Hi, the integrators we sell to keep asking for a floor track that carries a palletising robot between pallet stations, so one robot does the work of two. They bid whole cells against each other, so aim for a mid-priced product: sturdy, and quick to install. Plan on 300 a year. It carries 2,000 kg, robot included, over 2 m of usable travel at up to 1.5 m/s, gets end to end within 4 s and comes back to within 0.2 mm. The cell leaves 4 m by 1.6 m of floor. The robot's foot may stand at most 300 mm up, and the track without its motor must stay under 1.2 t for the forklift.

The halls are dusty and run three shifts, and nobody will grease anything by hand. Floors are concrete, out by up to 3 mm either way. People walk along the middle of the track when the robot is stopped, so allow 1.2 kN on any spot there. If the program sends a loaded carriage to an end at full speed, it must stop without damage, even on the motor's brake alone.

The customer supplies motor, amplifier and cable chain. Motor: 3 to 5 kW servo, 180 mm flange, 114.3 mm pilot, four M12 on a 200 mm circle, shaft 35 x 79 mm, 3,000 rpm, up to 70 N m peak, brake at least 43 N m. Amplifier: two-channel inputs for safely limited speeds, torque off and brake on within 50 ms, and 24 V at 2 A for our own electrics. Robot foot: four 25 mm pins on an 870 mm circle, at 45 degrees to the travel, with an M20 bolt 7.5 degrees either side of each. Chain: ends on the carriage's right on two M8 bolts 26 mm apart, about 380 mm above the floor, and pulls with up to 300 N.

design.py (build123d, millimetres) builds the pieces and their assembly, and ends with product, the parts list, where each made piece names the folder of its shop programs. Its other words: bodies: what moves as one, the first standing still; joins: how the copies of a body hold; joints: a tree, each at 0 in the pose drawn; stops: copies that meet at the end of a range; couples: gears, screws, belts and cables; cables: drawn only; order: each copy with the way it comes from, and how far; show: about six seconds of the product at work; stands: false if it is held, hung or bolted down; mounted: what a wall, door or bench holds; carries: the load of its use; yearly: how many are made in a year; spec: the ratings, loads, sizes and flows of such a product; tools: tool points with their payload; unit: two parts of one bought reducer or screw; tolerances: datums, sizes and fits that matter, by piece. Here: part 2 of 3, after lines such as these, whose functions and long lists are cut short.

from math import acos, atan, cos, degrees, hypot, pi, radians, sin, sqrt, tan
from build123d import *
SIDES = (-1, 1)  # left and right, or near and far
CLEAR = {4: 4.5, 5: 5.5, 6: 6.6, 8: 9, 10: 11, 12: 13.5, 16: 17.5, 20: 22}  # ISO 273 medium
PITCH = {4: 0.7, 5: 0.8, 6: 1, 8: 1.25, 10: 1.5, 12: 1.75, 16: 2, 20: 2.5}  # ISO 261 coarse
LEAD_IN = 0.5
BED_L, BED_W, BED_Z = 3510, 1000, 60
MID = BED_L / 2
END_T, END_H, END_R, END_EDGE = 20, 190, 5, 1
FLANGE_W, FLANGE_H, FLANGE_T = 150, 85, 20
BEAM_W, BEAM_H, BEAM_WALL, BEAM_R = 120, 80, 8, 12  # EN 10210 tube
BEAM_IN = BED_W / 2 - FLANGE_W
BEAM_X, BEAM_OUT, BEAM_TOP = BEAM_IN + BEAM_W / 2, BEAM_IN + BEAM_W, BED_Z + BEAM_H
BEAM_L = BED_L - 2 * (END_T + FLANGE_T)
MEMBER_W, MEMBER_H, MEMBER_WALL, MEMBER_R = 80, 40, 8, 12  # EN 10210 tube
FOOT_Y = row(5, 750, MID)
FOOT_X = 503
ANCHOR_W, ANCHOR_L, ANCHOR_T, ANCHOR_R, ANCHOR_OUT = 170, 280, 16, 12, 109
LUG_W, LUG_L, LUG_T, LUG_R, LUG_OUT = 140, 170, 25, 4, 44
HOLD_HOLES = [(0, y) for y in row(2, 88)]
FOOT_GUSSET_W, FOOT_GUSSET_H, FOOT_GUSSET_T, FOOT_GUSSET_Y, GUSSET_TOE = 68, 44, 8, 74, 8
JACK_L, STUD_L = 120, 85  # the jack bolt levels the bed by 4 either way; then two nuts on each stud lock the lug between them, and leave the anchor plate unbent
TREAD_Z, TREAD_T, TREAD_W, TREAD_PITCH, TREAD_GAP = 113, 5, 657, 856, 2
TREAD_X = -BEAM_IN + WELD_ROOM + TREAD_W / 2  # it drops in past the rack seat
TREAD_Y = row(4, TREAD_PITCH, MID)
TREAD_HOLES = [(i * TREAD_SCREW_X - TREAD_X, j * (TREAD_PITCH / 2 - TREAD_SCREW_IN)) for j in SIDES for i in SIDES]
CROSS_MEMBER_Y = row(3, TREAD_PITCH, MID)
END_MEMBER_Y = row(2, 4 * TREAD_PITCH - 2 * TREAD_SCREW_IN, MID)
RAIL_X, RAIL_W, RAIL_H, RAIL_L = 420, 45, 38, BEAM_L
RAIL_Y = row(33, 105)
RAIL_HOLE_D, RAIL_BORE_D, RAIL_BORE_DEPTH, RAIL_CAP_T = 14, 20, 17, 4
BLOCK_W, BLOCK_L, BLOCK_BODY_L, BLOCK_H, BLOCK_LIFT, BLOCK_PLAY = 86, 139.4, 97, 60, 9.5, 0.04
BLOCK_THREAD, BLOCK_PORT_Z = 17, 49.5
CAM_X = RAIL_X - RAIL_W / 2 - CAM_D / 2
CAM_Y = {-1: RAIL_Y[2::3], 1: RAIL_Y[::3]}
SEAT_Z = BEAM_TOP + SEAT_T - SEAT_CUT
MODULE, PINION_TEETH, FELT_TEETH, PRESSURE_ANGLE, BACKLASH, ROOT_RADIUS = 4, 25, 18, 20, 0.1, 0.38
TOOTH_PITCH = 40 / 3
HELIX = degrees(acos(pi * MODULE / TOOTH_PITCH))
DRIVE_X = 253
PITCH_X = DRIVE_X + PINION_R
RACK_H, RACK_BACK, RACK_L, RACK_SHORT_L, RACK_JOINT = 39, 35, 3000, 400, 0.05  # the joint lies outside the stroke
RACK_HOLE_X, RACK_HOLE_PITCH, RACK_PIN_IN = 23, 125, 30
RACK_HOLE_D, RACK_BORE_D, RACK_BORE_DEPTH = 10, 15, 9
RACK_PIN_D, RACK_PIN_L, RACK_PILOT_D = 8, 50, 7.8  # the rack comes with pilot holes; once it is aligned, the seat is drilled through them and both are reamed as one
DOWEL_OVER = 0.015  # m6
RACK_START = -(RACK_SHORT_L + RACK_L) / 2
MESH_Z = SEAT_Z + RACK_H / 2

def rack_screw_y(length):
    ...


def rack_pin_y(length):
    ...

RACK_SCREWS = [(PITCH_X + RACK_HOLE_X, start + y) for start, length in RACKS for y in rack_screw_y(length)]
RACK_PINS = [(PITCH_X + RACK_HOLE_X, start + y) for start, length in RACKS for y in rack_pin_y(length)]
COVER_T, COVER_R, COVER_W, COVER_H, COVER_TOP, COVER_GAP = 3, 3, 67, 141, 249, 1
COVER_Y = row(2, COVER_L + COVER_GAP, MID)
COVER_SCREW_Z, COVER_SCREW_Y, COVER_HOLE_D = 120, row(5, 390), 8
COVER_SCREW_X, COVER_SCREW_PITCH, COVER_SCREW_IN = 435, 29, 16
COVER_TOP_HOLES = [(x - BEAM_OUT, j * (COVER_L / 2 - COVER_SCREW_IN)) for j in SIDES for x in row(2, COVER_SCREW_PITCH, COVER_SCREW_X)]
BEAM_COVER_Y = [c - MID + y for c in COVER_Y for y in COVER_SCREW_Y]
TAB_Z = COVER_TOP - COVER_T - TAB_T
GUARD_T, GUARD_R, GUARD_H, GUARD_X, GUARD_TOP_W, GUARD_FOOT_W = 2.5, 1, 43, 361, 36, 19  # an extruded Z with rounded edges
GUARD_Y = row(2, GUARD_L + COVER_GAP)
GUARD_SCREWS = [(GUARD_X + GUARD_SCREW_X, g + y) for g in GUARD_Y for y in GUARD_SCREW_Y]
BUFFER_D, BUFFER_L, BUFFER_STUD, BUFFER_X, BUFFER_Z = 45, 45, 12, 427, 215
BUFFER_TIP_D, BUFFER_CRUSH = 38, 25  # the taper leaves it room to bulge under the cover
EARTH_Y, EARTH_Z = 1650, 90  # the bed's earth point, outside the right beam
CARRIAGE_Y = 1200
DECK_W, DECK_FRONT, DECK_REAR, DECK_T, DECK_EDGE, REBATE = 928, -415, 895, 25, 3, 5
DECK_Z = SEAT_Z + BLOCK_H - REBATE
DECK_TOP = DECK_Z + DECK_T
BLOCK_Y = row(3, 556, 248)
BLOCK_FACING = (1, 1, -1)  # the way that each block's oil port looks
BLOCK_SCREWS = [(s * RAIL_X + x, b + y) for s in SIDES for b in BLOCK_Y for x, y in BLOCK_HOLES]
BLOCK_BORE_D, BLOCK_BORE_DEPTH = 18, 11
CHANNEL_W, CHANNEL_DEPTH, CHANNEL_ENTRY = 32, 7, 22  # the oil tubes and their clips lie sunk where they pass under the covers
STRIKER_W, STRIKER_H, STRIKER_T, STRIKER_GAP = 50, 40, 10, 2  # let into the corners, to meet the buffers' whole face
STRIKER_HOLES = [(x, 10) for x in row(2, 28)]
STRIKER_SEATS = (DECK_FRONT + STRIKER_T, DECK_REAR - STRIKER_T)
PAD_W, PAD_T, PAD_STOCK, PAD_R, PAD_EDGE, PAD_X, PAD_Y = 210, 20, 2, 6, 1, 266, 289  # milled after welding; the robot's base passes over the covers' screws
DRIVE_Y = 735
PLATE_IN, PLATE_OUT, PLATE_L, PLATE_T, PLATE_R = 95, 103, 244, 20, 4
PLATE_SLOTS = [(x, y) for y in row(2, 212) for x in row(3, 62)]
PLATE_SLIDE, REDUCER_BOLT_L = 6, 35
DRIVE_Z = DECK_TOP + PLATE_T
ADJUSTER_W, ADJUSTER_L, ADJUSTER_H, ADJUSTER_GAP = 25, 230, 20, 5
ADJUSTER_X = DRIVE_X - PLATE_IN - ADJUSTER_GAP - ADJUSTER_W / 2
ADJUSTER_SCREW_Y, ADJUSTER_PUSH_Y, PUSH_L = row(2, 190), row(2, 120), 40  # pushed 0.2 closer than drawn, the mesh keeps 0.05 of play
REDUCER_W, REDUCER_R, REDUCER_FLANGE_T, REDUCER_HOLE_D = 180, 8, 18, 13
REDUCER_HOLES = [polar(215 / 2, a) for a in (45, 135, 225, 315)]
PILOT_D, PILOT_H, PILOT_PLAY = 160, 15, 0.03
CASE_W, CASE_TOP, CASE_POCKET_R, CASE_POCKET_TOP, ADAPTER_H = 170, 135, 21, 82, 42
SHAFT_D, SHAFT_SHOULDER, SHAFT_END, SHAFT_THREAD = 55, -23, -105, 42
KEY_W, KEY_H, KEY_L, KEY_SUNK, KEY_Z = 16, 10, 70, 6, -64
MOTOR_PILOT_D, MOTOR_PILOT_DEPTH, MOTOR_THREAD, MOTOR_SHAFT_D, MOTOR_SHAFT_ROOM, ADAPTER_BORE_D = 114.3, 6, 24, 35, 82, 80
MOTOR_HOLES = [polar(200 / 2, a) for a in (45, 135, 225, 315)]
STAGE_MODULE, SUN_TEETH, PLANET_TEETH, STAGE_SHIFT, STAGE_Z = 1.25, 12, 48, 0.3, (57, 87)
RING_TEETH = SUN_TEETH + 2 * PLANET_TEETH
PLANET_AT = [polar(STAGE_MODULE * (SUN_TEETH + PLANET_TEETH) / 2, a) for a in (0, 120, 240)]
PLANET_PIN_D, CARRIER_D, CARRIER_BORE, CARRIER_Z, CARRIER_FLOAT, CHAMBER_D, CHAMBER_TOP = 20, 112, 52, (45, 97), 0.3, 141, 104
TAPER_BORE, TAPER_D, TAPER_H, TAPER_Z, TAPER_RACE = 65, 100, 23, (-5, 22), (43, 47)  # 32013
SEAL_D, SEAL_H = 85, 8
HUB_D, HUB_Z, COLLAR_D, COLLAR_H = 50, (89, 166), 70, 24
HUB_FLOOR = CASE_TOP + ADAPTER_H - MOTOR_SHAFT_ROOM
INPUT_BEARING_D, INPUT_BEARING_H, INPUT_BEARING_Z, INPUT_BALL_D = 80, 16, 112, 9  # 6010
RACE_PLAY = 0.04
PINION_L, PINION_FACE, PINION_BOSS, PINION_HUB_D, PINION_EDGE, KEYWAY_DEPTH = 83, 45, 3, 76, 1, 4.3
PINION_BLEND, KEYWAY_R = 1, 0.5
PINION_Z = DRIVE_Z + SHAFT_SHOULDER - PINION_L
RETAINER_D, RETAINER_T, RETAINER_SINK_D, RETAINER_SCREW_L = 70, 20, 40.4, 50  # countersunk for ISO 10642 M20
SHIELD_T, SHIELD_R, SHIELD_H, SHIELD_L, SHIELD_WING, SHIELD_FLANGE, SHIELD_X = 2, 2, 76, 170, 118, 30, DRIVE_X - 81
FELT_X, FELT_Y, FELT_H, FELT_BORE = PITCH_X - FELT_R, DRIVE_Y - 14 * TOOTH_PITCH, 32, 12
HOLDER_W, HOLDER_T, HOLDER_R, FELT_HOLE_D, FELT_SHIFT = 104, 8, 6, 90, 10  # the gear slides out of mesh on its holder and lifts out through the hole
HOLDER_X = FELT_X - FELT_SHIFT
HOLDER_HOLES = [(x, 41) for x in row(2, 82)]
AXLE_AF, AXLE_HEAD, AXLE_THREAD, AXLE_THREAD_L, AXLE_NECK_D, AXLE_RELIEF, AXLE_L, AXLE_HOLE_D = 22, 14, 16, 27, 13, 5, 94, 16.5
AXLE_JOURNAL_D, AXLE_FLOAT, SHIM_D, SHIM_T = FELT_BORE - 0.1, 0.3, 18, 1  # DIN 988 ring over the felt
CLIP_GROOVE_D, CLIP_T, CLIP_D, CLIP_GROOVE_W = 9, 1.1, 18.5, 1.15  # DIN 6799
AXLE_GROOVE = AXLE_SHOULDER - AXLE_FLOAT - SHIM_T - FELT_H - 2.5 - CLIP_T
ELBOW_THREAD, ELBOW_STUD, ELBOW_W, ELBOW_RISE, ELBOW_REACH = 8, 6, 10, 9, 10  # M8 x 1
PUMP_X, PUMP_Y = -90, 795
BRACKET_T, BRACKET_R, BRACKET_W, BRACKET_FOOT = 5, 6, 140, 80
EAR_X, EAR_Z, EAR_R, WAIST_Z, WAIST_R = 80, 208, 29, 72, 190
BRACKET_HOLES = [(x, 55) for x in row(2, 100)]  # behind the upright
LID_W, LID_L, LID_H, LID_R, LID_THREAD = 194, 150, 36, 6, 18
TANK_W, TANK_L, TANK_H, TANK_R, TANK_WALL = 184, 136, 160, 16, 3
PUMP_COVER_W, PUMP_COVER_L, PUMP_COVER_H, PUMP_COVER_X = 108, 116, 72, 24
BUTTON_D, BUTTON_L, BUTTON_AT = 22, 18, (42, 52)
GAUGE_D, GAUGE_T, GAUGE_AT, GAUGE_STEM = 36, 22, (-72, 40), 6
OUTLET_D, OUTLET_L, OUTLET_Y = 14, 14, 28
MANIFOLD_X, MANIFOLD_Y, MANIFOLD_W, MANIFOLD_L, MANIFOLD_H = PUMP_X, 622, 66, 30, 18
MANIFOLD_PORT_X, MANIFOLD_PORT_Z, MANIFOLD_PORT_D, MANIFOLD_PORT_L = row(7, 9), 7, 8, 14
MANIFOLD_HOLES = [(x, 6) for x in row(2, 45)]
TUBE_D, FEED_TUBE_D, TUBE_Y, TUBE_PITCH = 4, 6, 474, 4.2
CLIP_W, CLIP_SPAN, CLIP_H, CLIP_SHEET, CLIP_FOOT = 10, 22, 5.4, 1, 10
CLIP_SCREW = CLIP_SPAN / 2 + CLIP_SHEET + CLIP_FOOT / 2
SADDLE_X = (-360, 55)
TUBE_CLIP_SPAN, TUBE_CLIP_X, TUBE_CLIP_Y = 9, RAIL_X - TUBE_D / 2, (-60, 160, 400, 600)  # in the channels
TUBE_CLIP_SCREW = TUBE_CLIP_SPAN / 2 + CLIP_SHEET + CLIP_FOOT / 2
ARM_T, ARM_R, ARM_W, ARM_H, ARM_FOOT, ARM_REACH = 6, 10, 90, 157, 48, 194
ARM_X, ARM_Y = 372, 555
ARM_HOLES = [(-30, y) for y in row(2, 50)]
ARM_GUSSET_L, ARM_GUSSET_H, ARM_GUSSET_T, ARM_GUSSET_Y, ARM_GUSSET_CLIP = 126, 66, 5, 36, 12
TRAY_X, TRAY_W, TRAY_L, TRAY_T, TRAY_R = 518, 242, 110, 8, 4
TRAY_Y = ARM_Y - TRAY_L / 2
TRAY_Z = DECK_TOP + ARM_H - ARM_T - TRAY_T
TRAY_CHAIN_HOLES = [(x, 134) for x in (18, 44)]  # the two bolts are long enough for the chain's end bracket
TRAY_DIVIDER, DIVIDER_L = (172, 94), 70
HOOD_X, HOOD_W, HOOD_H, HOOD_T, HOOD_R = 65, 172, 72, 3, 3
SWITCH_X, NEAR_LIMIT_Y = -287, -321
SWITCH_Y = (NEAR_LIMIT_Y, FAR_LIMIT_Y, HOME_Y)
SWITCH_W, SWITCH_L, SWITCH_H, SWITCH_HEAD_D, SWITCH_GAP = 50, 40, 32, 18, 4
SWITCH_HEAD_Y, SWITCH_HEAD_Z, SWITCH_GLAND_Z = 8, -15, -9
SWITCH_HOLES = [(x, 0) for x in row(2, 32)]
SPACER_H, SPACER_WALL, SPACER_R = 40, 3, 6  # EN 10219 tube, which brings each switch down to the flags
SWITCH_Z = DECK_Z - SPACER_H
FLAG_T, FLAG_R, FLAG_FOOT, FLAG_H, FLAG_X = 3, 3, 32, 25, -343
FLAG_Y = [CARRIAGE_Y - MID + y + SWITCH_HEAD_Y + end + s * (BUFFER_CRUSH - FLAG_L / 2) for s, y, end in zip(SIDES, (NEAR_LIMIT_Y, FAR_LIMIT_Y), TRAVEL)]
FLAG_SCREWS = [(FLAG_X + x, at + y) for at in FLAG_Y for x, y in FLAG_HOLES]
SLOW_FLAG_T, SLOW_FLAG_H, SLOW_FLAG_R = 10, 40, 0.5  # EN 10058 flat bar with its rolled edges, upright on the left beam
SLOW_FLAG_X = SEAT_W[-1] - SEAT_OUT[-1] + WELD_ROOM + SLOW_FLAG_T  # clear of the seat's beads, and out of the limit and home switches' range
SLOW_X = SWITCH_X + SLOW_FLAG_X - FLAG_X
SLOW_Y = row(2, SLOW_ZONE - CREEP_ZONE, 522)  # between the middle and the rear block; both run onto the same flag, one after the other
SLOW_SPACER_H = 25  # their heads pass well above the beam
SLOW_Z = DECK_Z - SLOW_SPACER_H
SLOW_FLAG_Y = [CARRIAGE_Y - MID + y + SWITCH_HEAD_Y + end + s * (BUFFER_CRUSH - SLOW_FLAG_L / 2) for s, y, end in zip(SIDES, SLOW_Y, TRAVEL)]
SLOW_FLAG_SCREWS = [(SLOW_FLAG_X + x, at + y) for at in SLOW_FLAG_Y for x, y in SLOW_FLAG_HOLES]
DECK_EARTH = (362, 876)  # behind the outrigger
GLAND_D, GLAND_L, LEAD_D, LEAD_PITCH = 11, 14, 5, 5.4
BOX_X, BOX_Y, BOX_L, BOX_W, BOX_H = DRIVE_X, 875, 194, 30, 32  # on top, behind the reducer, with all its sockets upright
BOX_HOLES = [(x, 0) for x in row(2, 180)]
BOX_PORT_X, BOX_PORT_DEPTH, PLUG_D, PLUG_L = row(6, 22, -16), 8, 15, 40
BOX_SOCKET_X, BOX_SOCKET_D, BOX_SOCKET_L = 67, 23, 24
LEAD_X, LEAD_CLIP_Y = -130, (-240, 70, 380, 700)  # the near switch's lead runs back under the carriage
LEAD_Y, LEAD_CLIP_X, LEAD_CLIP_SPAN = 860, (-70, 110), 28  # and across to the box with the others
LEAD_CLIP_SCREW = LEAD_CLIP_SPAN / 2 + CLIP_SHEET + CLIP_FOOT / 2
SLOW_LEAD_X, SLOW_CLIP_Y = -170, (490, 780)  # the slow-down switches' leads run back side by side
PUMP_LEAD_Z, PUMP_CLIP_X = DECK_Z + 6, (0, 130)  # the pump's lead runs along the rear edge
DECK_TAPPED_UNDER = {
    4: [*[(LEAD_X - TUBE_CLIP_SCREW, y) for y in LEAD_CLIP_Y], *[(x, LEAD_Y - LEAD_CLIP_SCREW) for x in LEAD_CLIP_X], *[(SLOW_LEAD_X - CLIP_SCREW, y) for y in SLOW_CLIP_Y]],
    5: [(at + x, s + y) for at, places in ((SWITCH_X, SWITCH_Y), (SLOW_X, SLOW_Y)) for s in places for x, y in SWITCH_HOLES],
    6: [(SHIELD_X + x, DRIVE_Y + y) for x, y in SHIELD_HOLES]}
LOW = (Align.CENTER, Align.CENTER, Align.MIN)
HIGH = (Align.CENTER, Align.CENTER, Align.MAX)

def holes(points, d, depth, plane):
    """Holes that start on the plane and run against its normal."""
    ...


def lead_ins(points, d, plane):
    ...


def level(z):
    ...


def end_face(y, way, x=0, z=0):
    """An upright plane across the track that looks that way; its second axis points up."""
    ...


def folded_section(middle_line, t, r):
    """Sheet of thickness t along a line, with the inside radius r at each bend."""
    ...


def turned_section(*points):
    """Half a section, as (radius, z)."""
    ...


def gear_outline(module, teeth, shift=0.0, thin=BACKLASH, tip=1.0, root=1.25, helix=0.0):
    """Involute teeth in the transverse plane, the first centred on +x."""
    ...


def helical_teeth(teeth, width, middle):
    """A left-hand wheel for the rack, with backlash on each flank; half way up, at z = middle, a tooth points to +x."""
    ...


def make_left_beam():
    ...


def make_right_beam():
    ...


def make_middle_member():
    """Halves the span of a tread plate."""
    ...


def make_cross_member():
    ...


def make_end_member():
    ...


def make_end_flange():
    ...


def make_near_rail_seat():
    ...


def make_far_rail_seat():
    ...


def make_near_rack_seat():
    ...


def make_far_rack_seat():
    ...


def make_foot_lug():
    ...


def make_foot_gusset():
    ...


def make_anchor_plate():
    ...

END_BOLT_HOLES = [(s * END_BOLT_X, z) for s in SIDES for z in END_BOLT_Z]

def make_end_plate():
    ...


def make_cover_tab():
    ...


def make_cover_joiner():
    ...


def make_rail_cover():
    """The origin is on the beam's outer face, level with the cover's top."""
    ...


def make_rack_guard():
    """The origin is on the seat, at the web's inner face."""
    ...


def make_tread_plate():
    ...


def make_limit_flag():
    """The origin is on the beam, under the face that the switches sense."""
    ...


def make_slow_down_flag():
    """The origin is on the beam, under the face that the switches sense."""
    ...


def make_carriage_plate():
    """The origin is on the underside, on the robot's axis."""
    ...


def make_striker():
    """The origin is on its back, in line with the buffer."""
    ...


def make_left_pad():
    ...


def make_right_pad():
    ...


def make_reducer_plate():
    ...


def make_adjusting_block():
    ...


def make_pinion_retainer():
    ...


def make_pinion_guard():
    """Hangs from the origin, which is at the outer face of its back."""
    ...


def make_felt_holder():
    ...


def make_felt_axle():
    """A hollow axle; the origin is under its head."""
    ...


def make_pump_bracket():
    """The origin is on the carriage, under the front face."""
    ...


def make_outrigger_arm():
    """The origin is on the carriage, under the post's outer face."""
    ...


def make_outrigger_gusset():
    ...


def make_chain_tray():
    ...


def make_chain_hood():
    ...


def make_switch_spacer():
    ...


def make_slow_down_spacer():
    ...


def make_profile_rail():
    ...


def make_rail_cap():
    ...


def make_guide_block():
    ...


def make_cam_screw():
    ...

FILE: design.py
def make_rack_length(length):
    """The origin is on the pitch line, at the near end, half way up; the ends follow the teeth."""
    lean, flank = tan(radians(HELIX)), tan(radians(PRESSURE_ANGLE)) / cos(radians(HELIX))
    tip, root = -MODULE, 1.25 * MODULE
    points = [(RACK_BACK, length - RACK_JOINT), (RACK_BACK, RACK_JOINT), (root, RACK_JOINT)]
    for k in range(round(length / TOOTH_PITCH)):
        points += [(x, (k + 0.5) * TOOTH_PITCH + s * (TOOTH_PITCH / 4 + x * flank)) for x, s in ((root, -1), (tip, -1), (tip, 1), (root, 1))]
    with BuildPart() as rack:
        with BuildSketch(Plane((0, lean * RACK_H / 2, -RACK_H / 2))):
            Polygon(*points, (root, length - RACK_JOINT), align=None)
        extrude(amount=RACK_H * hypot(1, lean), dir=(0, -lean, 1))
        top, screws = level(RACK_H / 2), [(RACK_HOLE_X, y) for y in rack_screw_y(length)]
        holes(screws, RACK_HOLE_D, RACK_H, top)
        holes(screws, RACK_BORE_D, RACK_BORE_DEPTH, top)
        pins = [(RACK_HOLE_X, y) for y in rack_pin_y(length)]
        holes(pins, RACK_PIN_D, RACK_H, top)
        lead_ins(pins, RACK_PIN_D, top)
    return rack.part


def make_pinion():
    r, hub, e = SHAFT_D / 2, PINION_HUB_D / 2, PINION_EDGE
    with BuildPart() as pinion:
        add(helical_teeth(PINION_TEETH, PINION_FACE, PINION_BOSS + PINION_FACE / 2))
        revolve(turned_section((0, 0), (hub - e, 0), (hub, e), (hub, PINION_L - e), (hub - e, PINION_L), (0, PINION_L)), Axis.Z)
        fillet([edge for edge in pinion.edges().filter_by(GeomType.CIRCLE) if abs(edge.radius - hub) < 0.01 and e + 1 < edge.center().Z < PINION_L - e - 1], PINION_BLEND)
        revolve(turned_section((0, 0), (r + e, 0), (r, e), (r, PINION_L - e), (r + e, PINION_L), (0, PINION_L)), Axis.Z, mode=Mode.SUBTRACT)
        with BuildSketch():
            RectangleRounded(r + KEYWAY_DEPTH, KEY_W, KEYWAY_R, align=(Align.MIN, Align.CENTER))
        extrude(amount=PINION_L, mode=Mode.SUBTRACT)
    return pinion.part


def make_felt_gear():
    with BuildPart() as gear:
        add(helical_teeth(FELT_TEETH, FELT_H, 0))
        holes([(0, 0)], FELT_BORE, FELT_H, level(FELT_H / 2))
    return gear.part


def make_buffer():
    with BuildPart() as buffer:
        Cone(BUFFER_D / 2, BUFFER_TIP_D / 2, BUFFER_L, align=LOW)
        fillet(buffer.edges().group_by(Axis.Z)[-1], 3)
        Cylinder(5, BUFFER_STUD, align=HIGH)
    return buffer.part


# ================================================================ bought: the reducer
def make_reducer_flange():
    with BuildPart() as flange:
        with BuildSketch():
            RectangleRounded(REDUCER_W, REDUCER_W, REDUCER_R)
        extrude(amount=REDUCER_FLANGE_T)
        Cylinder((PILOT_D - PILOT_PLAY) / 2, PILOT_H, align=HIGH)
        chamfer(flange.edges().group_by(Axis.Z)[0], 1)
        top = level(REDUCER_FLANGE_T)
        holes([(0, 0)], TAPER_D, TAPER_H, top)
        holes([(0, 0)], SEAL_D, REDUCER_FLANGE_T + PILOT_H, top)
        holes(REDUCER_HOLES, REDUCER_HOLE_D, REDUCER_FLANGE_T, top)
    return flange.part


def make_reducer_case():
    low, high = STAGE_Z
    with BuildPart() as case:
        with BuildSketch(level(REDUCER_FLANGE_T)):
            RectangleRounded(CASE_W, CASE_W, REDUCER_R)
        extrude(amount=CASE_TOP - REDUCER_FLANGE_T)
        holes(REDUCER_HOLES, 2 * CASE_POCKET_R, CASE_POCKET_TOP, level(CASE_POCKET_TOP))
        shoulder, seat, chamber = TAPER_RACE[1], INPUT_BEARING_D / 2, CHAMBER_D / 2
        revolve(turned_section((0, 0), (shoulder, 0), (shoulder, TAPER_Z[1]), (TAPER_D / 2, TAPER_Z[1]), (TAPER_D / 2, CARRIER_Z[0] - 2), (chamber, CARRIER_Z[0] - 2),
                               (chamber, low), (0, low)), Axis.Z, mode=Mode.SUBTRACT)
        revolve(turned_section((0, high), (chamber, high), (chamber, CHAMBER_TOP), (seat - 4, CHAMBER_TOP), (seat - 4, INPUT_BEARING_Z), (seat, INPUT_BEARING_Z),
                               (seat, CASE_TOP), (0, CASE_TOP)), Axis.Z, mode=Mode.SUBTRACT)
        ring = gear_outline(STAGE_MODULE, RING_TEETH, -STAGE_SHIFT, thin=-BACKLASH, tip=1.25, root=0.9)
        extrude(Location((0, 0, low), 180 / RING_TEETH) * ring, high - low, dir=(0, 0, 1), mode=Mode.SUBTRACT)
    return case.part


def make_motor_adapter():
    top = level(CASE_TOP + ADAPTER_H)
    with BuildPart() as adapter:
        with BuildSketch(level(CASE_TOP)):
            RectangleRounded(REDUCER_W - 4, REDUCER_W - 4, REDUCER_R)
        extrude(amount=ADAPTER_H)
        chamfer(adapter.edges().group_by(Axis.Z)[-1], 1)
        holes([(0, 0)], MOTOR_PILOT_D, MOTOR_PILOT_DEPTH, top)
        lead_ins([(0, 0)], MOTOR_PILOT_D, top)
        holes([(0, 0)], ADAPTER_BORE_D, ADAPTER_H, top)
        holes(MOTOR_HOLES, 12, MOTOR_THREAD, top)
        key_way = Plane((-COLLAR_D / 2 + 8, REDUCER_W / 2, HUB_Z[1] - COLLAR_H / 2), z_dir=(0, 1, 0))
        holes([(0, 0)], 14, REDUCER_W / 2, key_way)  # for the key of the clamp screw
    return adapter.part


def key_outline(plane):
    with BuildSketch(plane) as outline:
        SlotOverall(KEY_L, KEY_W, rotation=90)
    return outline.sketch


def make_reducer_shaft():
    """Output shaft and planet carrier."""
    r, low, high = SHAFT_D / 2, STAGE_Z[0] - CARRIER_FLOAT, STAGE_Z[1] + CARRIER_FLOAT
    with BuildPart() as shaft:
        revolve(turned_section((0, SHAFT_END), (r - 1, SHAFT_END), (r, SHAFT_END + 1), (r, SHAFT_SHOULDER), (TAPER_BORE / 2, SHAFT_SHOULDER), (TAPER_BORE / 2, CARRIER_Z[0]),
                               (CARRIER_D / 2, CARRIER_Z[0]), (CARRIER_D / 2, low), (0, low)), Axis.Z)
        with BuildSketch(level(low)):
            with Locations(*PLANET_AT):
                Circle(PLANET_PIN_D / 2 - RACE_PLAY / 2)
            with PolarLocations(CARRIER_D / 2 - 9, 3, start_angle=60):
                Circle(8)
        extrude(amount=high - low)
        revolve(turned_section((CARRIER_BORE / 2, high), (CARRIER_D / 2, high), (CARRIER_D / 2, CARRIER_Z[1]), (CARRIER_BORE / 2, CARRIER_Z[1])), Axis.Z)
        extrude(key_outline(Plane.YZ.offset(r - KEY_SUNK).shift_origin((r - KEY_SUNK, 0, KEY_Z))), KEY_H, mode=Mode.SUBTRACT)
        holes([(0, 0)], 20, SHAFT_THREAD, level(SHAFT_END + SHAFT_THREAD))
    return shaft.part


def make_pinion_key():
    with BuildPart() as key:
        extrude(key_outline(Plane.YZ), KEY_H)
    return key.part


def make_reducer_planet():
    with BuildPart() as planet:
        extrude(Rot(0, 0, 180 / PLANET_TEETH) * gear_outline(STAGE_MODULE, PLANET_TEETH, -STAGE_SHIFT), STAGE_Z[1] - STAGE_Z[0], dir=(0, 0, 1))
        holes([(0, 0)], PLANET_PIN_D, STAGE_Z[1], level(STAGE_Z[1]))
    return planet.part


def make_reducer_input():
    """Sun gear, hub and the slit collar that clamps the servo's shaft."""
    low, top = HUB_Z
    with BuildPart() as hub:
        extrude(level(STAGE_Z[0] + 1) * gear_outline(STAGE_MODULE, SUN_TEETH, STAGE_SHIFT), low - STAGE_Z[0] - 1, dir=(0, 0, 1))
        revolve(turned_section((0, low), (HUB_D / 2, low), (HUB_D / 2, top - COLLAR_H), (COLLAR_D / 2, top - COLLAR_H), (COLLAR_D / 2, top), (0, top)), Axis.Z)
        holes([(0, 0)], MOTOR_SHAFT_D, top - HUB_FLOOR, level(top))
        lead_ins([(0, 0)], MOTOR_SHAFT_D, level(top))
        with Locations((-COLLAR_D / 2, 0, top)):
            Box(COLLAR_D, 2, COLLAR_H + 6, align=HIGH, mode=Mode.SUBTRACT)
    return hub.part


def make_taper_cup():
    small, large = TAPER_RACE
    with BuildPart() as cup:
        revolve(turned_section((small, 0), (TAPER_D / 2, 0), (TAPER_D / 2, TAPER_H - 5), (large, TAPER_H - 5)), Axis.Z)
    return cup.part


def make_taper_cone():
    """Inner ring and rollers."""
    small, large = (r - RACE_PLAY for r in TAPER_RACE)
    with BuildPart() as cone:
        revolve(turned_section((TAPER_BORE / 2, 0), (small, 0), (large, TAPER_H - 5), (small, TAPER_H), (TAPER_BORE / 2, TAPER_H)), Axis.Z)
    return cone.part


def make_input_outer_ring():
    r, h = (INPUT_BEARING_D + HUB_D) / 4, INPUT_BEARING_H
    with BuildPart() as ring:
        revolve(turned_section((r + 2.5, 0), (INPUT_BEARING_D / 2, 0), (INPUT_BEARING_D / 2, h), (r + 2.5, h)), Axis.Z)
        with Locations((0, 0, h / 2)):
            Torus(r, INPUT_BALL_D / 2 + RACE_PLAY, mode=Mode.SUBTRACT)
    return ring.part


def make_input_inner_ring():
    """Inner ring and balls."""
    r, h = (INPUT_BEARING_D + HUB_D) / 4, INPUT_BEARING_H
    with BuildPart() as ring:
        revolve(turned_section((HUB_D / 2, 0), (r - 2.5, 0), (r - 2.5, h), (HUB_D / 2, h)), Axis.Z)
        with Locations((0, 0, h / 2)):
            Torus(r, INPUT_BALL_D / 2)
    return ring.part


def make_shaft_seal():
    r = TAPER_BORE / 2
    with BuildPart() as seal:
        revolve(turned_section((r + 2, 0), (SEAL_D / 2, 0), (SEAL_D / 2, SEAL_H), (SEAL_D / 2 - 2, SEAL_H), (SEAL_D / 2 - 2, 2), (r + 3, 2), (r + 3, SEAL_H - 1), (r, SEAL_H - 2), (r, SEAL_H - 3)), Axis.Z)
    return seal.part


# ================================================================ bought: oil and electrics
def make_pump_head():
    """Lid and motor cover; the origin is between its two screws."""
    with BuildPart() as head:
        with BuildSketch(level(-LID_H / 2)):
            RectangleRounded(LID_W, LID_L, LID_R, align=(Align.CENTER, Align.MIN))
        extrude(amount=LID_H)
        with BuildSketch(level(LID_H / 2)):
            with Locations((PUMP_COVER_X, LID_L / 2 + 8)):
                RectangleRounded(PUMP_COVER_W, PUMP_COVER_L, LID_R)
        extrude(amount=PUMP_COVER_H)
        fillet(head.edges().group_by(Axis.Z)[-1], 4)
        with Locations((PUMP_COVER_X, LID_L / 2, -LID_H / 2)):
            Cylinder(22, TANK_H - 20, align=HIGH)  # gear pump and strainer
        with Locations(Plane((-LID_W / 2, OUTLET_Y, 0), z_dir=(-1, 0, 0))):
            Cylinder(OUTLET_D / 2, OUTLET_L, align=LOW)
        with Locations(Plane((0, LID_L, 0), z_dir=(0, 1, 0))):
            Cylinder(GLAND_D / 2, GLAND_L, align=LOW)
        holes([(s * EAR_X, 0) for s in SIDES], 10, LID_THREAD, Plane.XZ)
    return head.part


def make_pump_tank():
    with BuildPart() as tank:
        with BuildSketch(level(-LID_H / 2)):
            with Locations((0, LID_L / 2)):
                RectangleRounded(TANK_W, TANK_L, TANK_R)
        extrude(amount=-TANK_H)
        fillet(tank.edges().group_by(Axis.Z)[0], 8)
        offset(amount=-TANK_WALL, openings=tank.faces().sort_by(Axis.Z)[-1])
    return tank.part


def make_pump_button():
    with BuildPart() as button:
        Cylinder(BUTTON_D / 2, BUTTON_L, align=LOW)
        fillet(button.edges().group_by(Axis.Z)[-1], 3)
    return button.part


def make_pump_gauge():
    with BuildPart() as gauge:
        with Locations((0, 0, GAUGE_STEM + GAUGE_D / 2)):
            Cylinder(GAUGE_D / 2, GAUGE_T, rotation=(90, 0, 0))
        fillet(gauge.edges().filter_by(GeomType.CIRCLE), 2)
        Cylinder(6, 2 * GAUGE_STEM, align=LOW)
    return gauge.part


def make_oil_distributor():
    with BuildPart() as block:
        Box(MANIFOLD_W, MANIFOLD_L, MANIFOLD_H, align=LOW)
        with BuildSketch(Plane.XZ.offset(MANIFOLD_L / 2)):
            with Locations(*[(x, MANIFOLD_PORT_Z) for x in MANIFOLD_PORT_X]):
                RegularPolygon(MANIFOLD_PORT_D / 2, 6, major_radius=False, rotation=30)
        extrude(amount=MANIFOLD_PORT_L)
        with BuildSketch(Plane.YZ):
            with Locations((0, MANIFOLD_PORT_Z)):
                RegularPolygon(5.5, 6, major_radius=False)
        extrude(amount=MANIFOLD_W / 2 + MANIFOLD_PORT_L, both=True)  # inlet and end plug
        holes(MANIFOLD_HOLES, CLEAR[5], MANIFOLD_H, level(MANIFOLD_H))
    return block.part


def make_oil_elbow():
    with BuildPart() as elbow:
        Box(ELBOW_W, ELBOW_W, ELBOW_RISE + ELBOW_W / 2, align=LOW)
        Cylinder(ELBOW_THREAD / 2, ELBOW_STUD, align=HIGH)
        with Locations(Plane((0, 0, ELBOW_RISE), z_dir=(1, 0, 0))):
            Cylinder(TUBE_D, ELBOW_REACH, align=LOW)
    return elbow.part


def make_saddle_clip(span):
    t, x, height = CLIP_SHEET, span / 2 + CLIP_SHEET / 2, CLIP_H
    with BuildPart() as clip:
        line = [(-x, 0), (-x, height + t / 2), (x, height + t / 2), (x, t / 2), (x + t / 2 + CLIP_FOOT, t / 2)]
        extrude(Plane.XZ * folded_section(line, t, t / 2), CLIP_W / 2, both=True)
        holes([(x + (t + CLIP_FOOT) / 2, 0)], CLEAR[4], t, level(t))
    return clip.part


def make_switch():
    """Hangs from the origin; its head looks at the flags."""
    with BuildPart() as switch:
        Box(SWITCH_W, SWITCH_L, SWITCH_H, align=HIGH)
        fillet(switch.edges().filter_by(Axis.Z), 3)
        with Locations(Plane((0, SWITCH_HEAD_Y, SWITCH_HEAD_Z), z_dir=(-1, 0, 0))):
            Cylinder(SWITCH_HEAD_D / 2, SWITCH_X - FLAG_X - SWITCH_GAP, align=LOW)
        with Locations(Plane((SWITCH_W / 2, -SWITCH_HEAD_Y, SWITCH_GLAND_Z), z_dir=(1, 0, 0))):
            Cylinder(GLAND_D / 2, GLAND_L, align=LOW)
        holes(SWITCH_HOLES, CLEAR[5], SWITCH_H, Plane.XY)
    return switch.part


def make_junction_box():
    top = level(BOX_H)
    with BuildPart() as box:
        Box(BOX_L, BOX_W, BOX_H, align=LOW)
        fillet(box.edges().filter_by(Axis.Z), 6)
        with Locations((BOX_SOCKET_X, 0, BOX_H)):
            Cylinder(BOX_SOCKET_D / 2, BOX_SOCKET_L, align=LOW)  # M23 trunk socket
        holes([(BOX_SOCKET_X, 0)], BOX_SOCKET_D - 4, BOX_SOCKET_L / 2, level(BOX_H + BOX_SOCKET_L))
        holes([(x, 0) for x in BOX_PORT_X], 12, BOX_PORT_DEPTH + 2, top)
        holes(BOX_HOLES, CLEAR[5], BOX_H, top)
    return box.part


def make_m12_plug():
    with BuildPart() as plug:
        revolve(turned_section((0, -BOX_PORT_DEPTH), (6, -BOX_PORT_DEPTH), (6, 0), (PLUG_D / 2, 0), (PLUG_D / 2, PLUG_L / 2), (4, PLUG_L), (0, PLUG_L)), Axis.Z)
    return plug.part


# ================================================================ bought: fasteners
CAP_HEAD = {5: (8.5, 4), 8: (13, 6), 10: (16, 8), 12: (18, 10), 20: (30, 17)}  # ISO 4762: head, key
BUTTON_HEAD = {4: (7.6, 2.2, 2.5), 5: (9.5, 2.75, 3), 6: (10.5, 3.3, 4)}  # ISO 7380: head, height, key
SUNK_HEAD = {6: (13.44, 4), 20: (40.32, 12)}  # ISO 10642: head, key
HEX = {8: (13, 5.3, 6.8), 10: (16, 6.4, 8.4), 12: (18, 7.5, 10.8), 16: (24, 10, 14.8), 20: (30, 12.5, 18)}  # ISO 4017 and 4032: flats, head, nut

WASHER = {6: (6.4, 12, 1.6), 8: (8.4, 16, 1.6), 12: (13, 24, 2.5), 16: (17, 30, 3)}  # ISO 7089


def hex_socket(key, top, depth):
    with BuildSketch(level(top)) as socket:
        RegularPolygon(key / 2, 6, major_radius=False)
    extrude(socket.sketch, -depth, mode=Mode.SUBTRACT)


def shank(d, length):
    tip = min(0.6, 0.12 * d)
    return (0, -length), (d / 2 - tip, -length), (d / 2, tip - length), (d / 2, 0)


def hexagon(flats, height):
    with BuildPart() as head:
        with BuildSketch():
            RegularPolygon(flats / 2, 6, major_radius=False)
        extrude(amount=height)
        r, c = flats / 2 - 0.1, flats / 10
        revolve(turned_section((0, 0), (r + c, 0), (r + c, height - c * 0.6), (r, height), (0, height)), Axis.Z, mode=Mode.INTERSECT)
    return head.part


def make_cap_screw(d, length):
    head, key = CAP_HEAD[d]
    with BuildPart() as screw:
        revolve(turned_section(*shank(d, length), (head / 2, 0), (head / 2, 0.9 * d), (head / 2 - 0.1 * d, d), (0, d)), Axis.Z)
        hex_socket(key, d, 0.55 * d)
    return screw.part


def make_button_screw(d, length):
    head, height, key = BUTTON_HEAD[d]
    with BuildPart() as screw:
        with BuildSketch(Plane.XZ):
            with BuildLine():
                Polyline((0.65 * key, height), (0, height), *shank(d, length), (head / 2, 0), (head / 2, 0.15 * height))
                RadiusArc((head / 2, 0.15 * height), (0.65 * key, height), -d)
            make_face()
        revolve(axis=Axis.Z)
        hex_socket(key, height, 0.6 * height)
    return screw.part


def make_countersunk_screw(d, length):
    head, key = SUNK_HEAD[d]
    with BuildPart() as screw:
        revolve(turned_section(*shank(d, length)[:-1], (d / 2, (d - head) / 2), (head / 2, 0), (0, 0)), Axis.Z)
        hex_socket(key, 0, 0.4 * d)
    return screw.part


def make_hex_bolt(d, length):
    with BuildPart() as bolt:
        add(hexagon(*HEX[d][:2]))
        revolve(turned_section(*shank(d, length), (0, 0)), Axis.Z)
    return bolt.part


def make_set_screw(d, length):
    with BuildPart() as screw:
        revolve(turned_section(*shank(d, length), (0, 0)), Axis.Z)
        hex_socket(d / 2, 0, 0.6 * d)
    return screw.part


def make_stud(d, length):
    with BuildPart() as stud:
        Cylinder(d / 2, length, align=HIGH)
        chamfer(stud.edges().filter_by(GeomType.CIRCLE), LEAD_IN)
    return stud.part


def make_nut(d):
    flats, _, height = HEX[d]
    with BuildPart() as nut:
        add(hexagon(flats, height))
        holes([(0, 0)], d, height, level(height))
    return nut.part


def make_washer(d):
    bore, outside, t = WASHER[d]
    with BuildPart() as washer:
        Cylinder(outside / 2, t, align=LOW)
        holes([(0, 0)], bore, t, level(t))
    return washer.part


def make_shim_ring():
    with BuildPart() as ring:
        Cylinder(SHIM_D / 2, SHIM_T, align=LOW)
        holes([(0, 0)], FELT_BORE, SHIM_T, level(SHIM_T))
    return ring.part


def make_dowel(d, length):
    with BuildPart() as pin:
        Cylinder((d + DOWEL_OVER) / 2, length, align=LOW)
        chamfer(pin.edges().filter_by(GeomType.CIRCLE), d / 10)
    return pin.part


def make_e_clip():
    with BuildPart() as clip:
        with BuildSketch():
            Circle(CLIP_D / 2)
            Circle(CLIP_GROOVE_D / 2, mode=Mode.SUBTRACT)
            Rectangle(CLIP_D, 0.85 * CLIP_GROOVE_D, align=(Align.MIN, Align.CENTER), mode=Mode.SUBTRACT)
        extrude(amount=CLIP_T)
    return clip.part


# ================================================================ places
def facing(point, way):
    """A place whose z points that way."""
    return Plane(point, z_dir=way).location


def on_bed(points, z):
    return [Pos(x, MID + y, z) for x, y in points]


def on_carriage(points, z, way=(0, 0, 1)):
    return [facing((x, CARRIAGE_Y + y, z), way) for x, y in points]


def sided(side, x, y, z):
    """As drawn on the right; turned half round on the left."""
    return Location((side * x, y, z), 90 - 90 * side)


def within(places, points, z=0.0):
    return [place * Pos(x, y, z) for place in places for x, y in points]


def raised(places, z):
    return [place * Pos(0, 0, z) for place in places]


DOWN = (0, 0, -1)
FEET = [sided(s, FOOT_X, y, 0) for s in SIDES for y in FOOT_Y]
FOOT_GUSSETS = [foot * Location((BEAM_OUT - FOOT_X, j * FOOT_GUSSET_Y + FOOT_GUSSET_T / 2, BED_Z), (90, 0, 0)) for foot in FEET for j in SIDES]
FLANGES = [Plane((s * BEAM_IN, MID + j * (BEAM_L + FLANGE_T) / 2 + s * FLANGE_T / 2, BED_Z), x_dir=(s, 0, 0), z_dir=(0, -s, 0)).location for j in SIDES for s in SIDES]
ENDS = [end_face(MID + j * (MID - END_T), j, z=BED_Z).location for j in SIDES]
TABS = [Location((s * COVER_SCREW_X, MID + j * (MID - END_T), TAB_Z), 90 + 90 * j) for j in SIDES for s in SIDES]
BUFFERS = [facing((s * BUFFER_X, MID + j * (MID - END_T), BUFFER_Z), (0, -j, 0)) for j in SIDES for s in SIDES]
COVERS = [sided(s, BEAM_OUT, y, COVER_TOP) for s in SIDES for y in COVER_Y]
COVER_SIDE_SCREWS = [facing((s * (BEAM_OUT + COVER_T), MID + y, COVER_SCREW_Z), (s, 0, 0)) for s in SIDES for y in BEAM_COVER_Y]
TREADS = [Pos(TREAD_X, y, TREAD_Z) for y in TREAD_Y]
RAIL_HOLES = on_bed([(s * RAIL_X, y) for s in SIDES for y in RAIL_Y], SEAT_Z + RAIL_H)
CAM_SCREWS = on_bed([(s * CAM_X, y) for s in SIDES for y in CAM_Y[s]], SEAT_Z)
BLOCKS = [Location((s * RAIL_X, CARRIAGE_Y + y, SEAT_Z), 90 - 90 * f) for s in SIDES for y, f in zip(BLOCK_Y, BLOCK_FACING)]
BLOCK_ELBOWS = [block * Plane((0, BLOCK_L / 2, BLOCK_PORT_Z), x_dir=(0, 0, 1), z_dir=(0, 1, 0)).location for block in BLOCKS]
DRIVE = Pos(DRIVE_X, CARRIAGE_Y + DRIVE_Y, DRIVE_Z)
STRIKERS = [end_face(CARRIAGE_Y + y, j, s * BUFFER_X, BUFFER_Z).location for j, y in zip(SIDES, STRIKER_SEATS) for s in SIDES]
HOLDER = Pos(HOLDER_X, CARRIAGE_Y + FELT_Y, DECK_TOP)
FELT = HOLDER * Pos(FELT_SHIFT, 0, HOLDER_T)
FELT_GEAR = Pos(FELT_X, CARRIAGE_Y + FELT_Y, MESH_Z)
ADJUSTER = Pos(ADJUSTER_X, CARRIAGE_Y + DRIVE_Y, DECK_TOP)
PUSH_SCREWS = [ADJUSTER * facing((-ADJUSTER_W / 2, y, ADJUSTER_H / 2), (-1, 0, 0)) for y in ADJUSTER_PUSH_Y]
TAPERS = [DRIVE * Location((0, 0, TAPER_Z[0] + TAPER_H), (180, 0, 0)), DRIVE * Pos(0, 0, TAPER_Z[1])]
BRACKET = Pos(PUMP_X, CARRIAGE_Y + PUMP_Y, DECK_TOP)
PUMP = BRACKET * Pos(0, BRACKET_T, EAR_Z)
ARM = Pos(ARM_X, CARRIAGE_Y + ARM_Y, DECK_TOP)
TRAY = Pos(TRAY_X, CARRIAGE_Y + TRAY_Y, TRAY_Z)
MANIFOLD = Pos(MANIFOLD_X, CARRIAGE_Y + MANIFOLD_Y, DECK_TOP)
CLIPS = [*[Location((x, CARRIAGE_Y + TUBE_Y, DECK_TOP), 90) for x in SADDLE_X], *[Location((SLOW_LEAD_X, CARRIAGE_Y + y, DECK_Z), (0, 180, 0)) for y in SLOW_CLIP_Y]]
LEAD_CLIPS = [Location((x, CARRIAGE_Y + LEAD_Y, DECK_Z), (180, 0, 90)) for x in LEAD_CLIP_X]
TUBE_CLIPS = [*[Location((LEAD_X, CARRIAGE_Y + y, DECK_Z), (0, 180, 0)) for y in LEAD_CLIP_Y],
              *[sided(s, TUBE_CLIP_X, CARRIAGE_Y + y, DECK_TOP - CHANNEL_DEPTH) for s in SIDES for y in TUBE_CLIP_Y],
              *[end_face(CARRIAGE_Y + DECK_REAR, 1, x, PUMP_LEAD_Z).location * Rot(0, 0, 90) for x in PUMP_CLIP_X]]
CLIP_SCREWS = [place for clips, x in ((CLIPS, CLIP_SCREW), (TUBE_CLIPS, TUBE_CLIP_SCREW), (LEAD_CLIPS, LEAD_CLIP_SCREW)) for place in within(clips, [(x, 0)], CLIP_SHEET)]
SWITCHES = [Pos(SWITCH_X, CARRIAGE_Y + y, SWITCH_Z) for y in SWITCH_Y]
SLOW_SWITCHES = [Pos(SLOW_X, CARRIAGE_Y + y, SLOW_Z) for y in SLOW_Y]
EARTHS = [facing((BEAM_OUT, MID + EARTH_Y, EARTH_Z), (1, 0, 0)), *on_carriage([DECK_EARTH], DECK_TOP)]
BOX = Pos(BOX_X, CARRIAGE_Y + BOX_Y, DECK_TOP)
FLIP = Rot(180, 0, 0)

if __name__ == "__main__":
    cross_member, end_member, end_flange, foot_lug, foot_gusset = make_cross_member(), make_end_member(), make_end_flange(), make_foot_lug(), make_foot_gusset()
    anchor_plate, end_plate, cover_tab, cover_joiner, rail_cover = make_anchor_plate(), make_end_plate(), make_cover_tab(), make_cover_joiner(), make_rail_cover()
    middle_member, rack_guard, tread_plate, limit_flag, buffer = make_middle_member(), make_rack_guard(), make_tread_plate(), make_limit_flag(), make_buffer()
    rail, rail_cap, cam_screw, block = make_profile_rail(), make_rail_cap(), make_cam_screw(), make_guide_block()
    left_pad, right_pad, arm_gusset = make_left_pad(), make_right_pad(), make_outrigger_gusset()
    planet, taper_cup, taper_cone = make_reducer_planet(), make_taper_cup(), make_taper_cone()
    elbow, clip, tube_clip, lead_clip = make_oil_elbow(), make_saddle_clip(CLIP_SPAN), make_saddle_clip(TUBE_CLIP_SPAN), make_saddle_clip(LEAD_CLIP_SPAN)
    slow_flag, slow_spacer, cap_5x50, cap_5x65 = make_slow_down_flag(), make_slow_down_spacer(), make_cap_screw(5, 50), make_cap_screw(5, 65)
    switch, spacer, plug, striker, sunk_6x16 = make_switch(), make_switch_spacer(), make_m12_plug(), make_striker(), make_countersunk_screw(6, 16)
    cap_5x25, cap_5x40, cap_5x80, cap_8x40 = (make_cap_screw(*size) for size in ((5, 25), (5, 40), (5, 80), (8, 40)))
    cap_10x20, cap_10x25, cap_10x40, cap_12x35, cap_12x40, cap_20x40 = (make_cap_screw(*size) for size in ((10, 20), (10, 25), (10, 40), (12, 35), (12, 40), (20, 40)))
    button_4x6, button_5x8, button_6x10 = (make_button_screw(*size) for size in ((4, 6), (5, 8), (6, 10)))
    bolt_8x16, jack_bolt, push_screw, dowel = make_hex_bolt(8, 16), make_hex_bolt(20, JACK_L), make_set_screw(10, PUSH_L), make_dowel(RACK_PIN_D, RACK_PIN_L)
    reducer_bolt, stud, nut = make_hex_bolt(12, REDUCER_BOLT_L), make_stud(16, STUD_L), {d: make_nut(d) for d in (10, 16, 20)}
    washer = {d: make_washer(d) for d in WASHER}
    assembly = Compound(children=[
        Pos(-BEAM_X, MID, BED_Z + BEAM_H / 2) * make_left_beam(),  # Left beam-1
        Pos(BEAM_X, MID, BED_Z + BEAM_H / 2) * make_right_beam(),  # Right beam-1
        *[Pos(0, y, TREAD_Z - MEMBER_H / 2) * cross_member for y in CROSS_MEMBER_Y],  # Cross member
        *[Pos(0, y, TREAD_Z - MEMBER_H / 2) * end_member for y in END_MEMBER_Y],  # End member
        *[Pos(0, y, TREAD_Z - MEMBER_H / 2) * middle_member for y in TREAD_Y],  # Middle member
        *[place * end_flange for place in FLANGES],  # End flange
        Pos(-RAIL_X, MID, BEAM_TOP) * make_near_rail_seat(),  # Near rail seat-1
        Pos(-RAIL_X, MID, BEAM_TOP) * make_far_rail_seat(),  # Far rail seat-1
        Pos(RAIL_X, MID, BEAM_TOP) * make_near_rack_seat(),  # Near rack seat-1
        Pos(RAIL_X, MID, BEAM_TOP) * make_far_rack_seat(),  # Far rack seat-1
        *[place * foot_lug for place in raised(FEET, BED_Z - LUG_T)],  # Foot lug
        *[place * foot_gusset for place in FOOT_GUSSETS],  # Foot gusset
        *[place * anchor_plate for place in FEET],  # Anchor plate
        *[place * jack_bolt for place in raised(FEET, ANCHOR_T + JACK_L)],  # Jack bolt
        *[place * nut[20] for place in raised(FEET, BED_Z)],  # Jack nut
        *[place * stud for place in within(FEET, HOLD_HOLES, STUD_L)],  # Hold-down stud, thread lock
        *[place * nut[16] for place in within(FEET, HOLD_HOLES, BED_Z - LUG_T - HEX[16][2])],  # Support nut
        *[place * washer[16] for place in within(FEET, HOLD_HOLES, BED_Z)],  # Hold-down washer
        *[place * nut[16] for place in within(FEET, HOLD_HOLES, BED_Z + WASHER[16][2])],  # Hold-down nut
        *[place * tread_plate for place in TREADS],  # Tread plate
        *[place * washer[8] for place in within(TREADS, TREAD_HOLES, TREAD_T)],  # Tread washer
        *[place * bolt_8x16 for place in within(TREADS, TREAD_HOLES, TREAD_T + WASHER[8][2])],  # Tread bolt
        *[Pos(s * RAIL_X, MID, SEAT_Z) * rail for s in SIDES],  # Profile rail
        *[place * cam_screw for place in CAM_SCREWS],  # Cam screw
        *[place * cap_12x35 for place in raised(RAIL_HOLES, -RAIL_BORE_DEPTH)],  # Rail screw
        *[place * rail_cap for place in RAIL_HOLES],  # Rail cap
        Pos(PITCH_X, MID + RACK_START, MESH_Z) * make_rack_length(RACK_SHORT_L),  # Short rack-1
        Pos(PITCH_X, MID + RACK_START + RACK_SHORT_L, MESH_Z) * make_rack_length(RACK_L),  # Rack-1
        *[place * cap_8x40 for place in on_bed(RACK_SCREWS, SEAT_Z + RACK_H - RACK_BORE_DEPTH)],  # Rack screw
        *[place * dowel for place in on_bed(RACK_PINS, BEAM_TOP + 2)],  # Rack dowel
        *[Pos(GUARD_X, MID + y, SEAT_Z) * rack_guard for y in GUARD_Y],  # Rack guard
        *[place * button_5x8 for place in on_bed(GUARD_SCREWS, SEAT_Z + GUARD_T)],  # Guard screw
        *[Pos(FLAG_X, MID + y, BEAM_TOP) * limit_flag for y in FLAG_Y],  # Limit flag
        *[place * button_5x8 for place in on_bed(FLAG_SCREWS, BEAM_TOP + FLAG_T)],  # Flag screw
        *[Pos(SLOW_FLAG_X, MID + y, BEAM_TOP) * slow_flag for y in SLOW_FLAG_Y],  # Slow-down flag
        *[place * cap_5x50 for place in on_bed(SLOW_FLAG_SCREWS, BEAM_TOP + SLOW_FLAG_H)],  # Slow-down flag screw
        *[place * end_plate for place in ENDS],  # End plate
        *[place * cover_tab for place in TABS],  # Cover tab
        *[place * cap_20x40 for place in within(ENDS, END_BOLT_HOLES, END_T)],  # End screw
        *[place * buffer for place in BUFFERS],  # Buffer
        *[place * rail_cover for place in COVERS],  # Rail cover
        *[Pos(s * COVER_SCREW_X, MID, TAB_Z) * cover_joiner for s in SIDES],  # Cover joiner
        *[place * button_4x6 for place in within(COVERS, COVER_TOP_HOLES)],  # Cover top screw
        *[place * washer[6] for place in COVER_SIDE_SCREWS],  # Cover washer
        *[place * button_6x10 for place in raised(COVER_SIDE_SCREWS, WASHER[6][2])],  # Cover side screw
        *[place * block for place in BLOCKS],  # Guide block
        Pos(0, CARRIAGE_Y, DECK_Z) * make_carriage_plate(),  # Carriage plate-1
        *[sided(s, -PAD_X, CARRIAGE_Y + s * PAD_Y, DECK_TOP) * left_pad for s in SIDES],  # Left pad
        *[sided(s, PAD_X, CARRIAGE_Y + s * PAD_Y, DECK_TOP) * right_pad for s in SIDES],  # Right pad
        *[place * cap_10x25 for place in on_carriage(BLOCK_SCREWS, DECK_TOP - BLOCK_BORE_DEPTH)],  # Block screw
        *[place * striker for place in STRIKERS],  # Striker
        *[place * sunk_6x16 for place in within(STRIKERS, STRIKER_HOLES, STRIKER_T)],  # Striker screw
        DRIVE * Pos(0, 0, -PLATE_T) * make_reducer_plate(),  # Reducer plate-1
        *[place * washer[12] for place in within([DRIVE], PLATE_SLOTS)],  # Plate washer
        *[place * cap_12x40 for place in within([DRIVE], PLATE_SLOTS, WASHER[12][2])],  # Plate screw
        ADJUSTER * make_adjusting_block(),  # Adjusting block-1
        *[ADJUSTER * Pos(0, y, ADJUSTER_H) * cap_10x40 for y in ADJUSTER_SCREW_Y],  # Adjusting block screw
        *[place * push_screw for place in raised(PUSH_SCREWS, PUSH_L - ADJUSTER_W - ADJUSTER_GAP)],  # Mesh screw
        *[place * nut[10] for place in PUSH_SCREWS],  # Mesh nut
        DRIVE * make_reducer_flange(),  # Reducer flange-1
        DRIVE * make_reducer_case(),  # Reducer case-1
        DRIVE * make_motor_adapter(),  # Motor adapter-1
        DRIVE * make_reducer_shaft(),  # Reducer shaft-1
        DRIVE * make_reducer_input(),  # Reducer input-1
        *[place * planet for place in within([DRIVE], PLANET_AT, STAGE_Z[0])],  # Reducer planet
        *[place * taper_cup for place in TAPERS],  # Output bearing cup
        *[place * taper_cone for place in TAPERS],  # Output bearing cone
        DRIVE * Pos(0, 0, INPUT_BEARING_Z) * make_input_outer_ring(),  # Input bearing outer ring-1
        DRIVE * Pos(0, 0, INPUT_BEARING_Z) * make_input_inner_ring(),  # Input bearing inner ring-1
        DRIVE * Pos(0, 0, -PILOT_H) * make_shaft_seal(),  # Shaft seal-1
        *[place * reducer_bolt for place in within([DRIVE], REDUCER_HOLES, REDUCER_FLANGE_T)],  # Reducer bolt
        DRIVE * Pos(SHAFT_D / 2 - KEY_SUNK, 0, KEY_Z) * make_pinion_key(),  # Pinion key-1
        DRIVE * Pos(0, 0, PINION_Z - DRIVE_Z) * make_pinion(),  # Pinion-1
        DRIVE * Pos(0, 0, PINION_Z - DRIVE_Z - RETAINER_T) * make_pinion_retainer(),  # Pinion retainer-1
        DRIVE * Pos(0, 0, PINION_Z - DRIVE_Z - RETAINER_T) * FLIP * make_countersunk_screw(20, RETAINER_SCREW_L),  # Pinion bolt, thread lock-1
        Pos(SHIELD_X, CARRIAGE_Y + DRIVE_Y, DECK_Z) * make_pinion_guard(),  # Pinion guard-1
        *[place * button_6x10 for place in on_carriage(DECK_TAPPED_UNDER[6], DECK_Z - SHIELD_T, DOWN)],  # Pinion guard screw
        HOLDER * make_felt_holder(),  # Felt holder-1
        *[place * sunk_6x16 for place in within([HOLDER], HOLDER_HOLES, HOLDER_T)],  # Holder screw
        FELT * make_felt_axle(),  # Felt axle-1
        FELT * Pos(0, 0, -HOLDER_T) * FLIP * nut[16],  # Axle nut, thread lock-1
        FELT_GEAR * make_felt_gear(),  # Felt gear-1
        FELT_GEAR * Pos(0, 0, FELT_H / 2) * make_shim_ring(),  # Felt shim-1
        FELT * Pos(0, 0, AXLE_GROOVE + CLIP_T) * washer[12],  # Felt washer-1
        FELT * Pos(0, 0, AXLE_GROOVE) * make_e_clip(),  # Felt clip-1
        BRACKET * make_pump_bracket(),  # Pump bracket-1
        *[place * cap_10x20 for place in within([BRACKET], BRACKET_HOLES, BRACKET_T)],  # Bracket screw
        PUMP * make_pump_head(),  # Pump head-1
        PUMP * make_pump_tank(),  # Pump tank-1
        PUMP * facing((PUMP_COVER_X + PUMP_COVER_W / 2, *BUTTON_AT), (1, 0, 0)) * make_pump_button(),  # Pump button-1
        PUMP * Pos(*GAUGE_AT, LID_H / 2) * make_pump_gauge(),  # Pump gauge-1
        *[BRACKET * facing((s * EAR_X, 0, EAR_Z), (0, -1, 0)) * cap_10x20 for s in SIDES],  # Pump screw
        MANIFOLD * make_oil_distributor(),  # Oil distributor-1
        *[place * cap_5x25 for place in within([MANIFOLD], MANIFOLD_HOLES, MANIFOLD_H)],  # Distributor screw
        *[place * elbow for place in [*BLOCK_ELBOWS, FELT * Location((0, 0, AXLE_HEAD), 180)]],  # Oil elbow
        *[place * clip for place in CLIPS],  # Saddle clip
        *[place * tube_clip for place in TUBE_CLIPS],  # Tube clip
        *[place * lead_clip for place in LEAD_CLIPS],  # Lead clip
        *[place * button_4x6 for place in CLIP_SCREWS],  # Clip screw
        ARM * make_outrigger_arm(),  # Outrigger arm-1
        *[ARM * Location((0, j * ARM_GUSSET_Y + ARM_GUSSET_T / 2, ARM_H - ARM_T), (90, 0, 0)) * arm_gusset for j in SIDES],  # Outrigger gusset
        TRAY * make_chain_tray(),  # Chain tray-1
        TRAY * Pos(HOOD_X, 0, TRAY_T) * make_chain_hood(),  # Chain hood-1
        *[place * cap_10x25 for place in within([ARM], ARM_HOLES, ARM_T)],  # Outrigger screw
        *[place * bolt_8x16 for place in within([TRAY], TRAY_CHAIN_HOLES, TRAY_T)],  # Chain bolt
        TRAY * Pos(*TRAY_DIVIDER) * FLIP * make_hex_bolt(8, DIVIDER_L),  # Divider screw, thread lock-1
        *[place * spacer for place in raised(SWITCHES, SPACER_H / 2)],  # Switch spacer
        *[place * switch for place in SWITCHES[:2]],  # Limit switch
        SWITCHES[2] * switch,  # Home switch-1
        *[place * FLIP * cap_5x80 for place in within(SWITCHES, SWITCH_HOLES, -SWITCH_H)],  # Switch screw
        *[place * slow_spacer for place in raised(SLOW_SWITCHES, SLOW_SPACER_H / 2)],  # Slow-down spacer
        *[place * switch for place in SLOW_SWITCHES],  # Slow-down switch
        *[place * FLIP * cap_5x65 for place in within(SLOW_SWITCHES, SWITCH_HOLES, -SWITCH_H)],  # Slow-down switch screw
        *[place * Pos(0, 0, k * WASHER[6][2]) * washer[6] for place in EARTHS for k in (0, 1)],  # Earth washer
        *[place * button_6x10 for place in raised(EARTHS, 2 * WASHER[6][2])],  # Earth screw
        BOX * make_junction_box(),  # Junction box-1
        *[place * cap_5x40 for place in within([BOX], BOX_HOLES, BOX_H)],  # Box screw
        *[BOX * Pos(x, 0, BOX_H) * plug for x in BOX_PORT_X],  # Plug
    ])


# ================================================================ product
GREY, YELLOW, BLACK = "#d9e5e9 paint", "#f2c618 paint", "#2b333a paint"
S235, S355, DC01 = "mild steel S235", "structural steel S355", "steel DC01"
REDUCER = "planetary reducer, size 180, ratio 10, 900 N m, for a 3 to 5 kW servo"
OILER = "electric oil pump 24 V 40 W, 3 l, with level switch"
RACK_SET = "helical rack, module 4, hardened and ground"
SAFETY_SWITCH = "inductive safety switch 24 V, two self-tested outputs (OSSD) that open at the flag, 8 mm range, with lead"


def made(folder, material, finish, **more):
    return {"folder": folder, "material": material, "finish": finish, **more}


def bought(name, finish, material="steel", **more):
    return {"bought": name, "finish": finish, "material": material, **more}


def black(name):
    return {"bought": name, "finish": "blackened steel"}


def zinc(name):
    return {"bought": name, "finish": "zinc steel"}


def thread(d, start, end, male=False, pitch=None):
    return {"male": male, "d": d, "pitch": pitch or PITCH[d], "from": list(start), "to": list(end)}


def every(name, count, first=1):
    return [f"{name}-{k}" for k in range(first, first + count)]


def put(copies, way=(0, 0, 1), travel=150):
    return {"put": [copies] if isinstance(copies, str) else copies, "from": list(way), "travel": travel}


def put_by_side(name, count, way, travel=150):
    """The first half of the copies comes from the opposite way."""
    return [put(every(name, count // 2), [-v for v in way], travel), put(every(name, count // 2, count // 2 + 1), way, travel)]
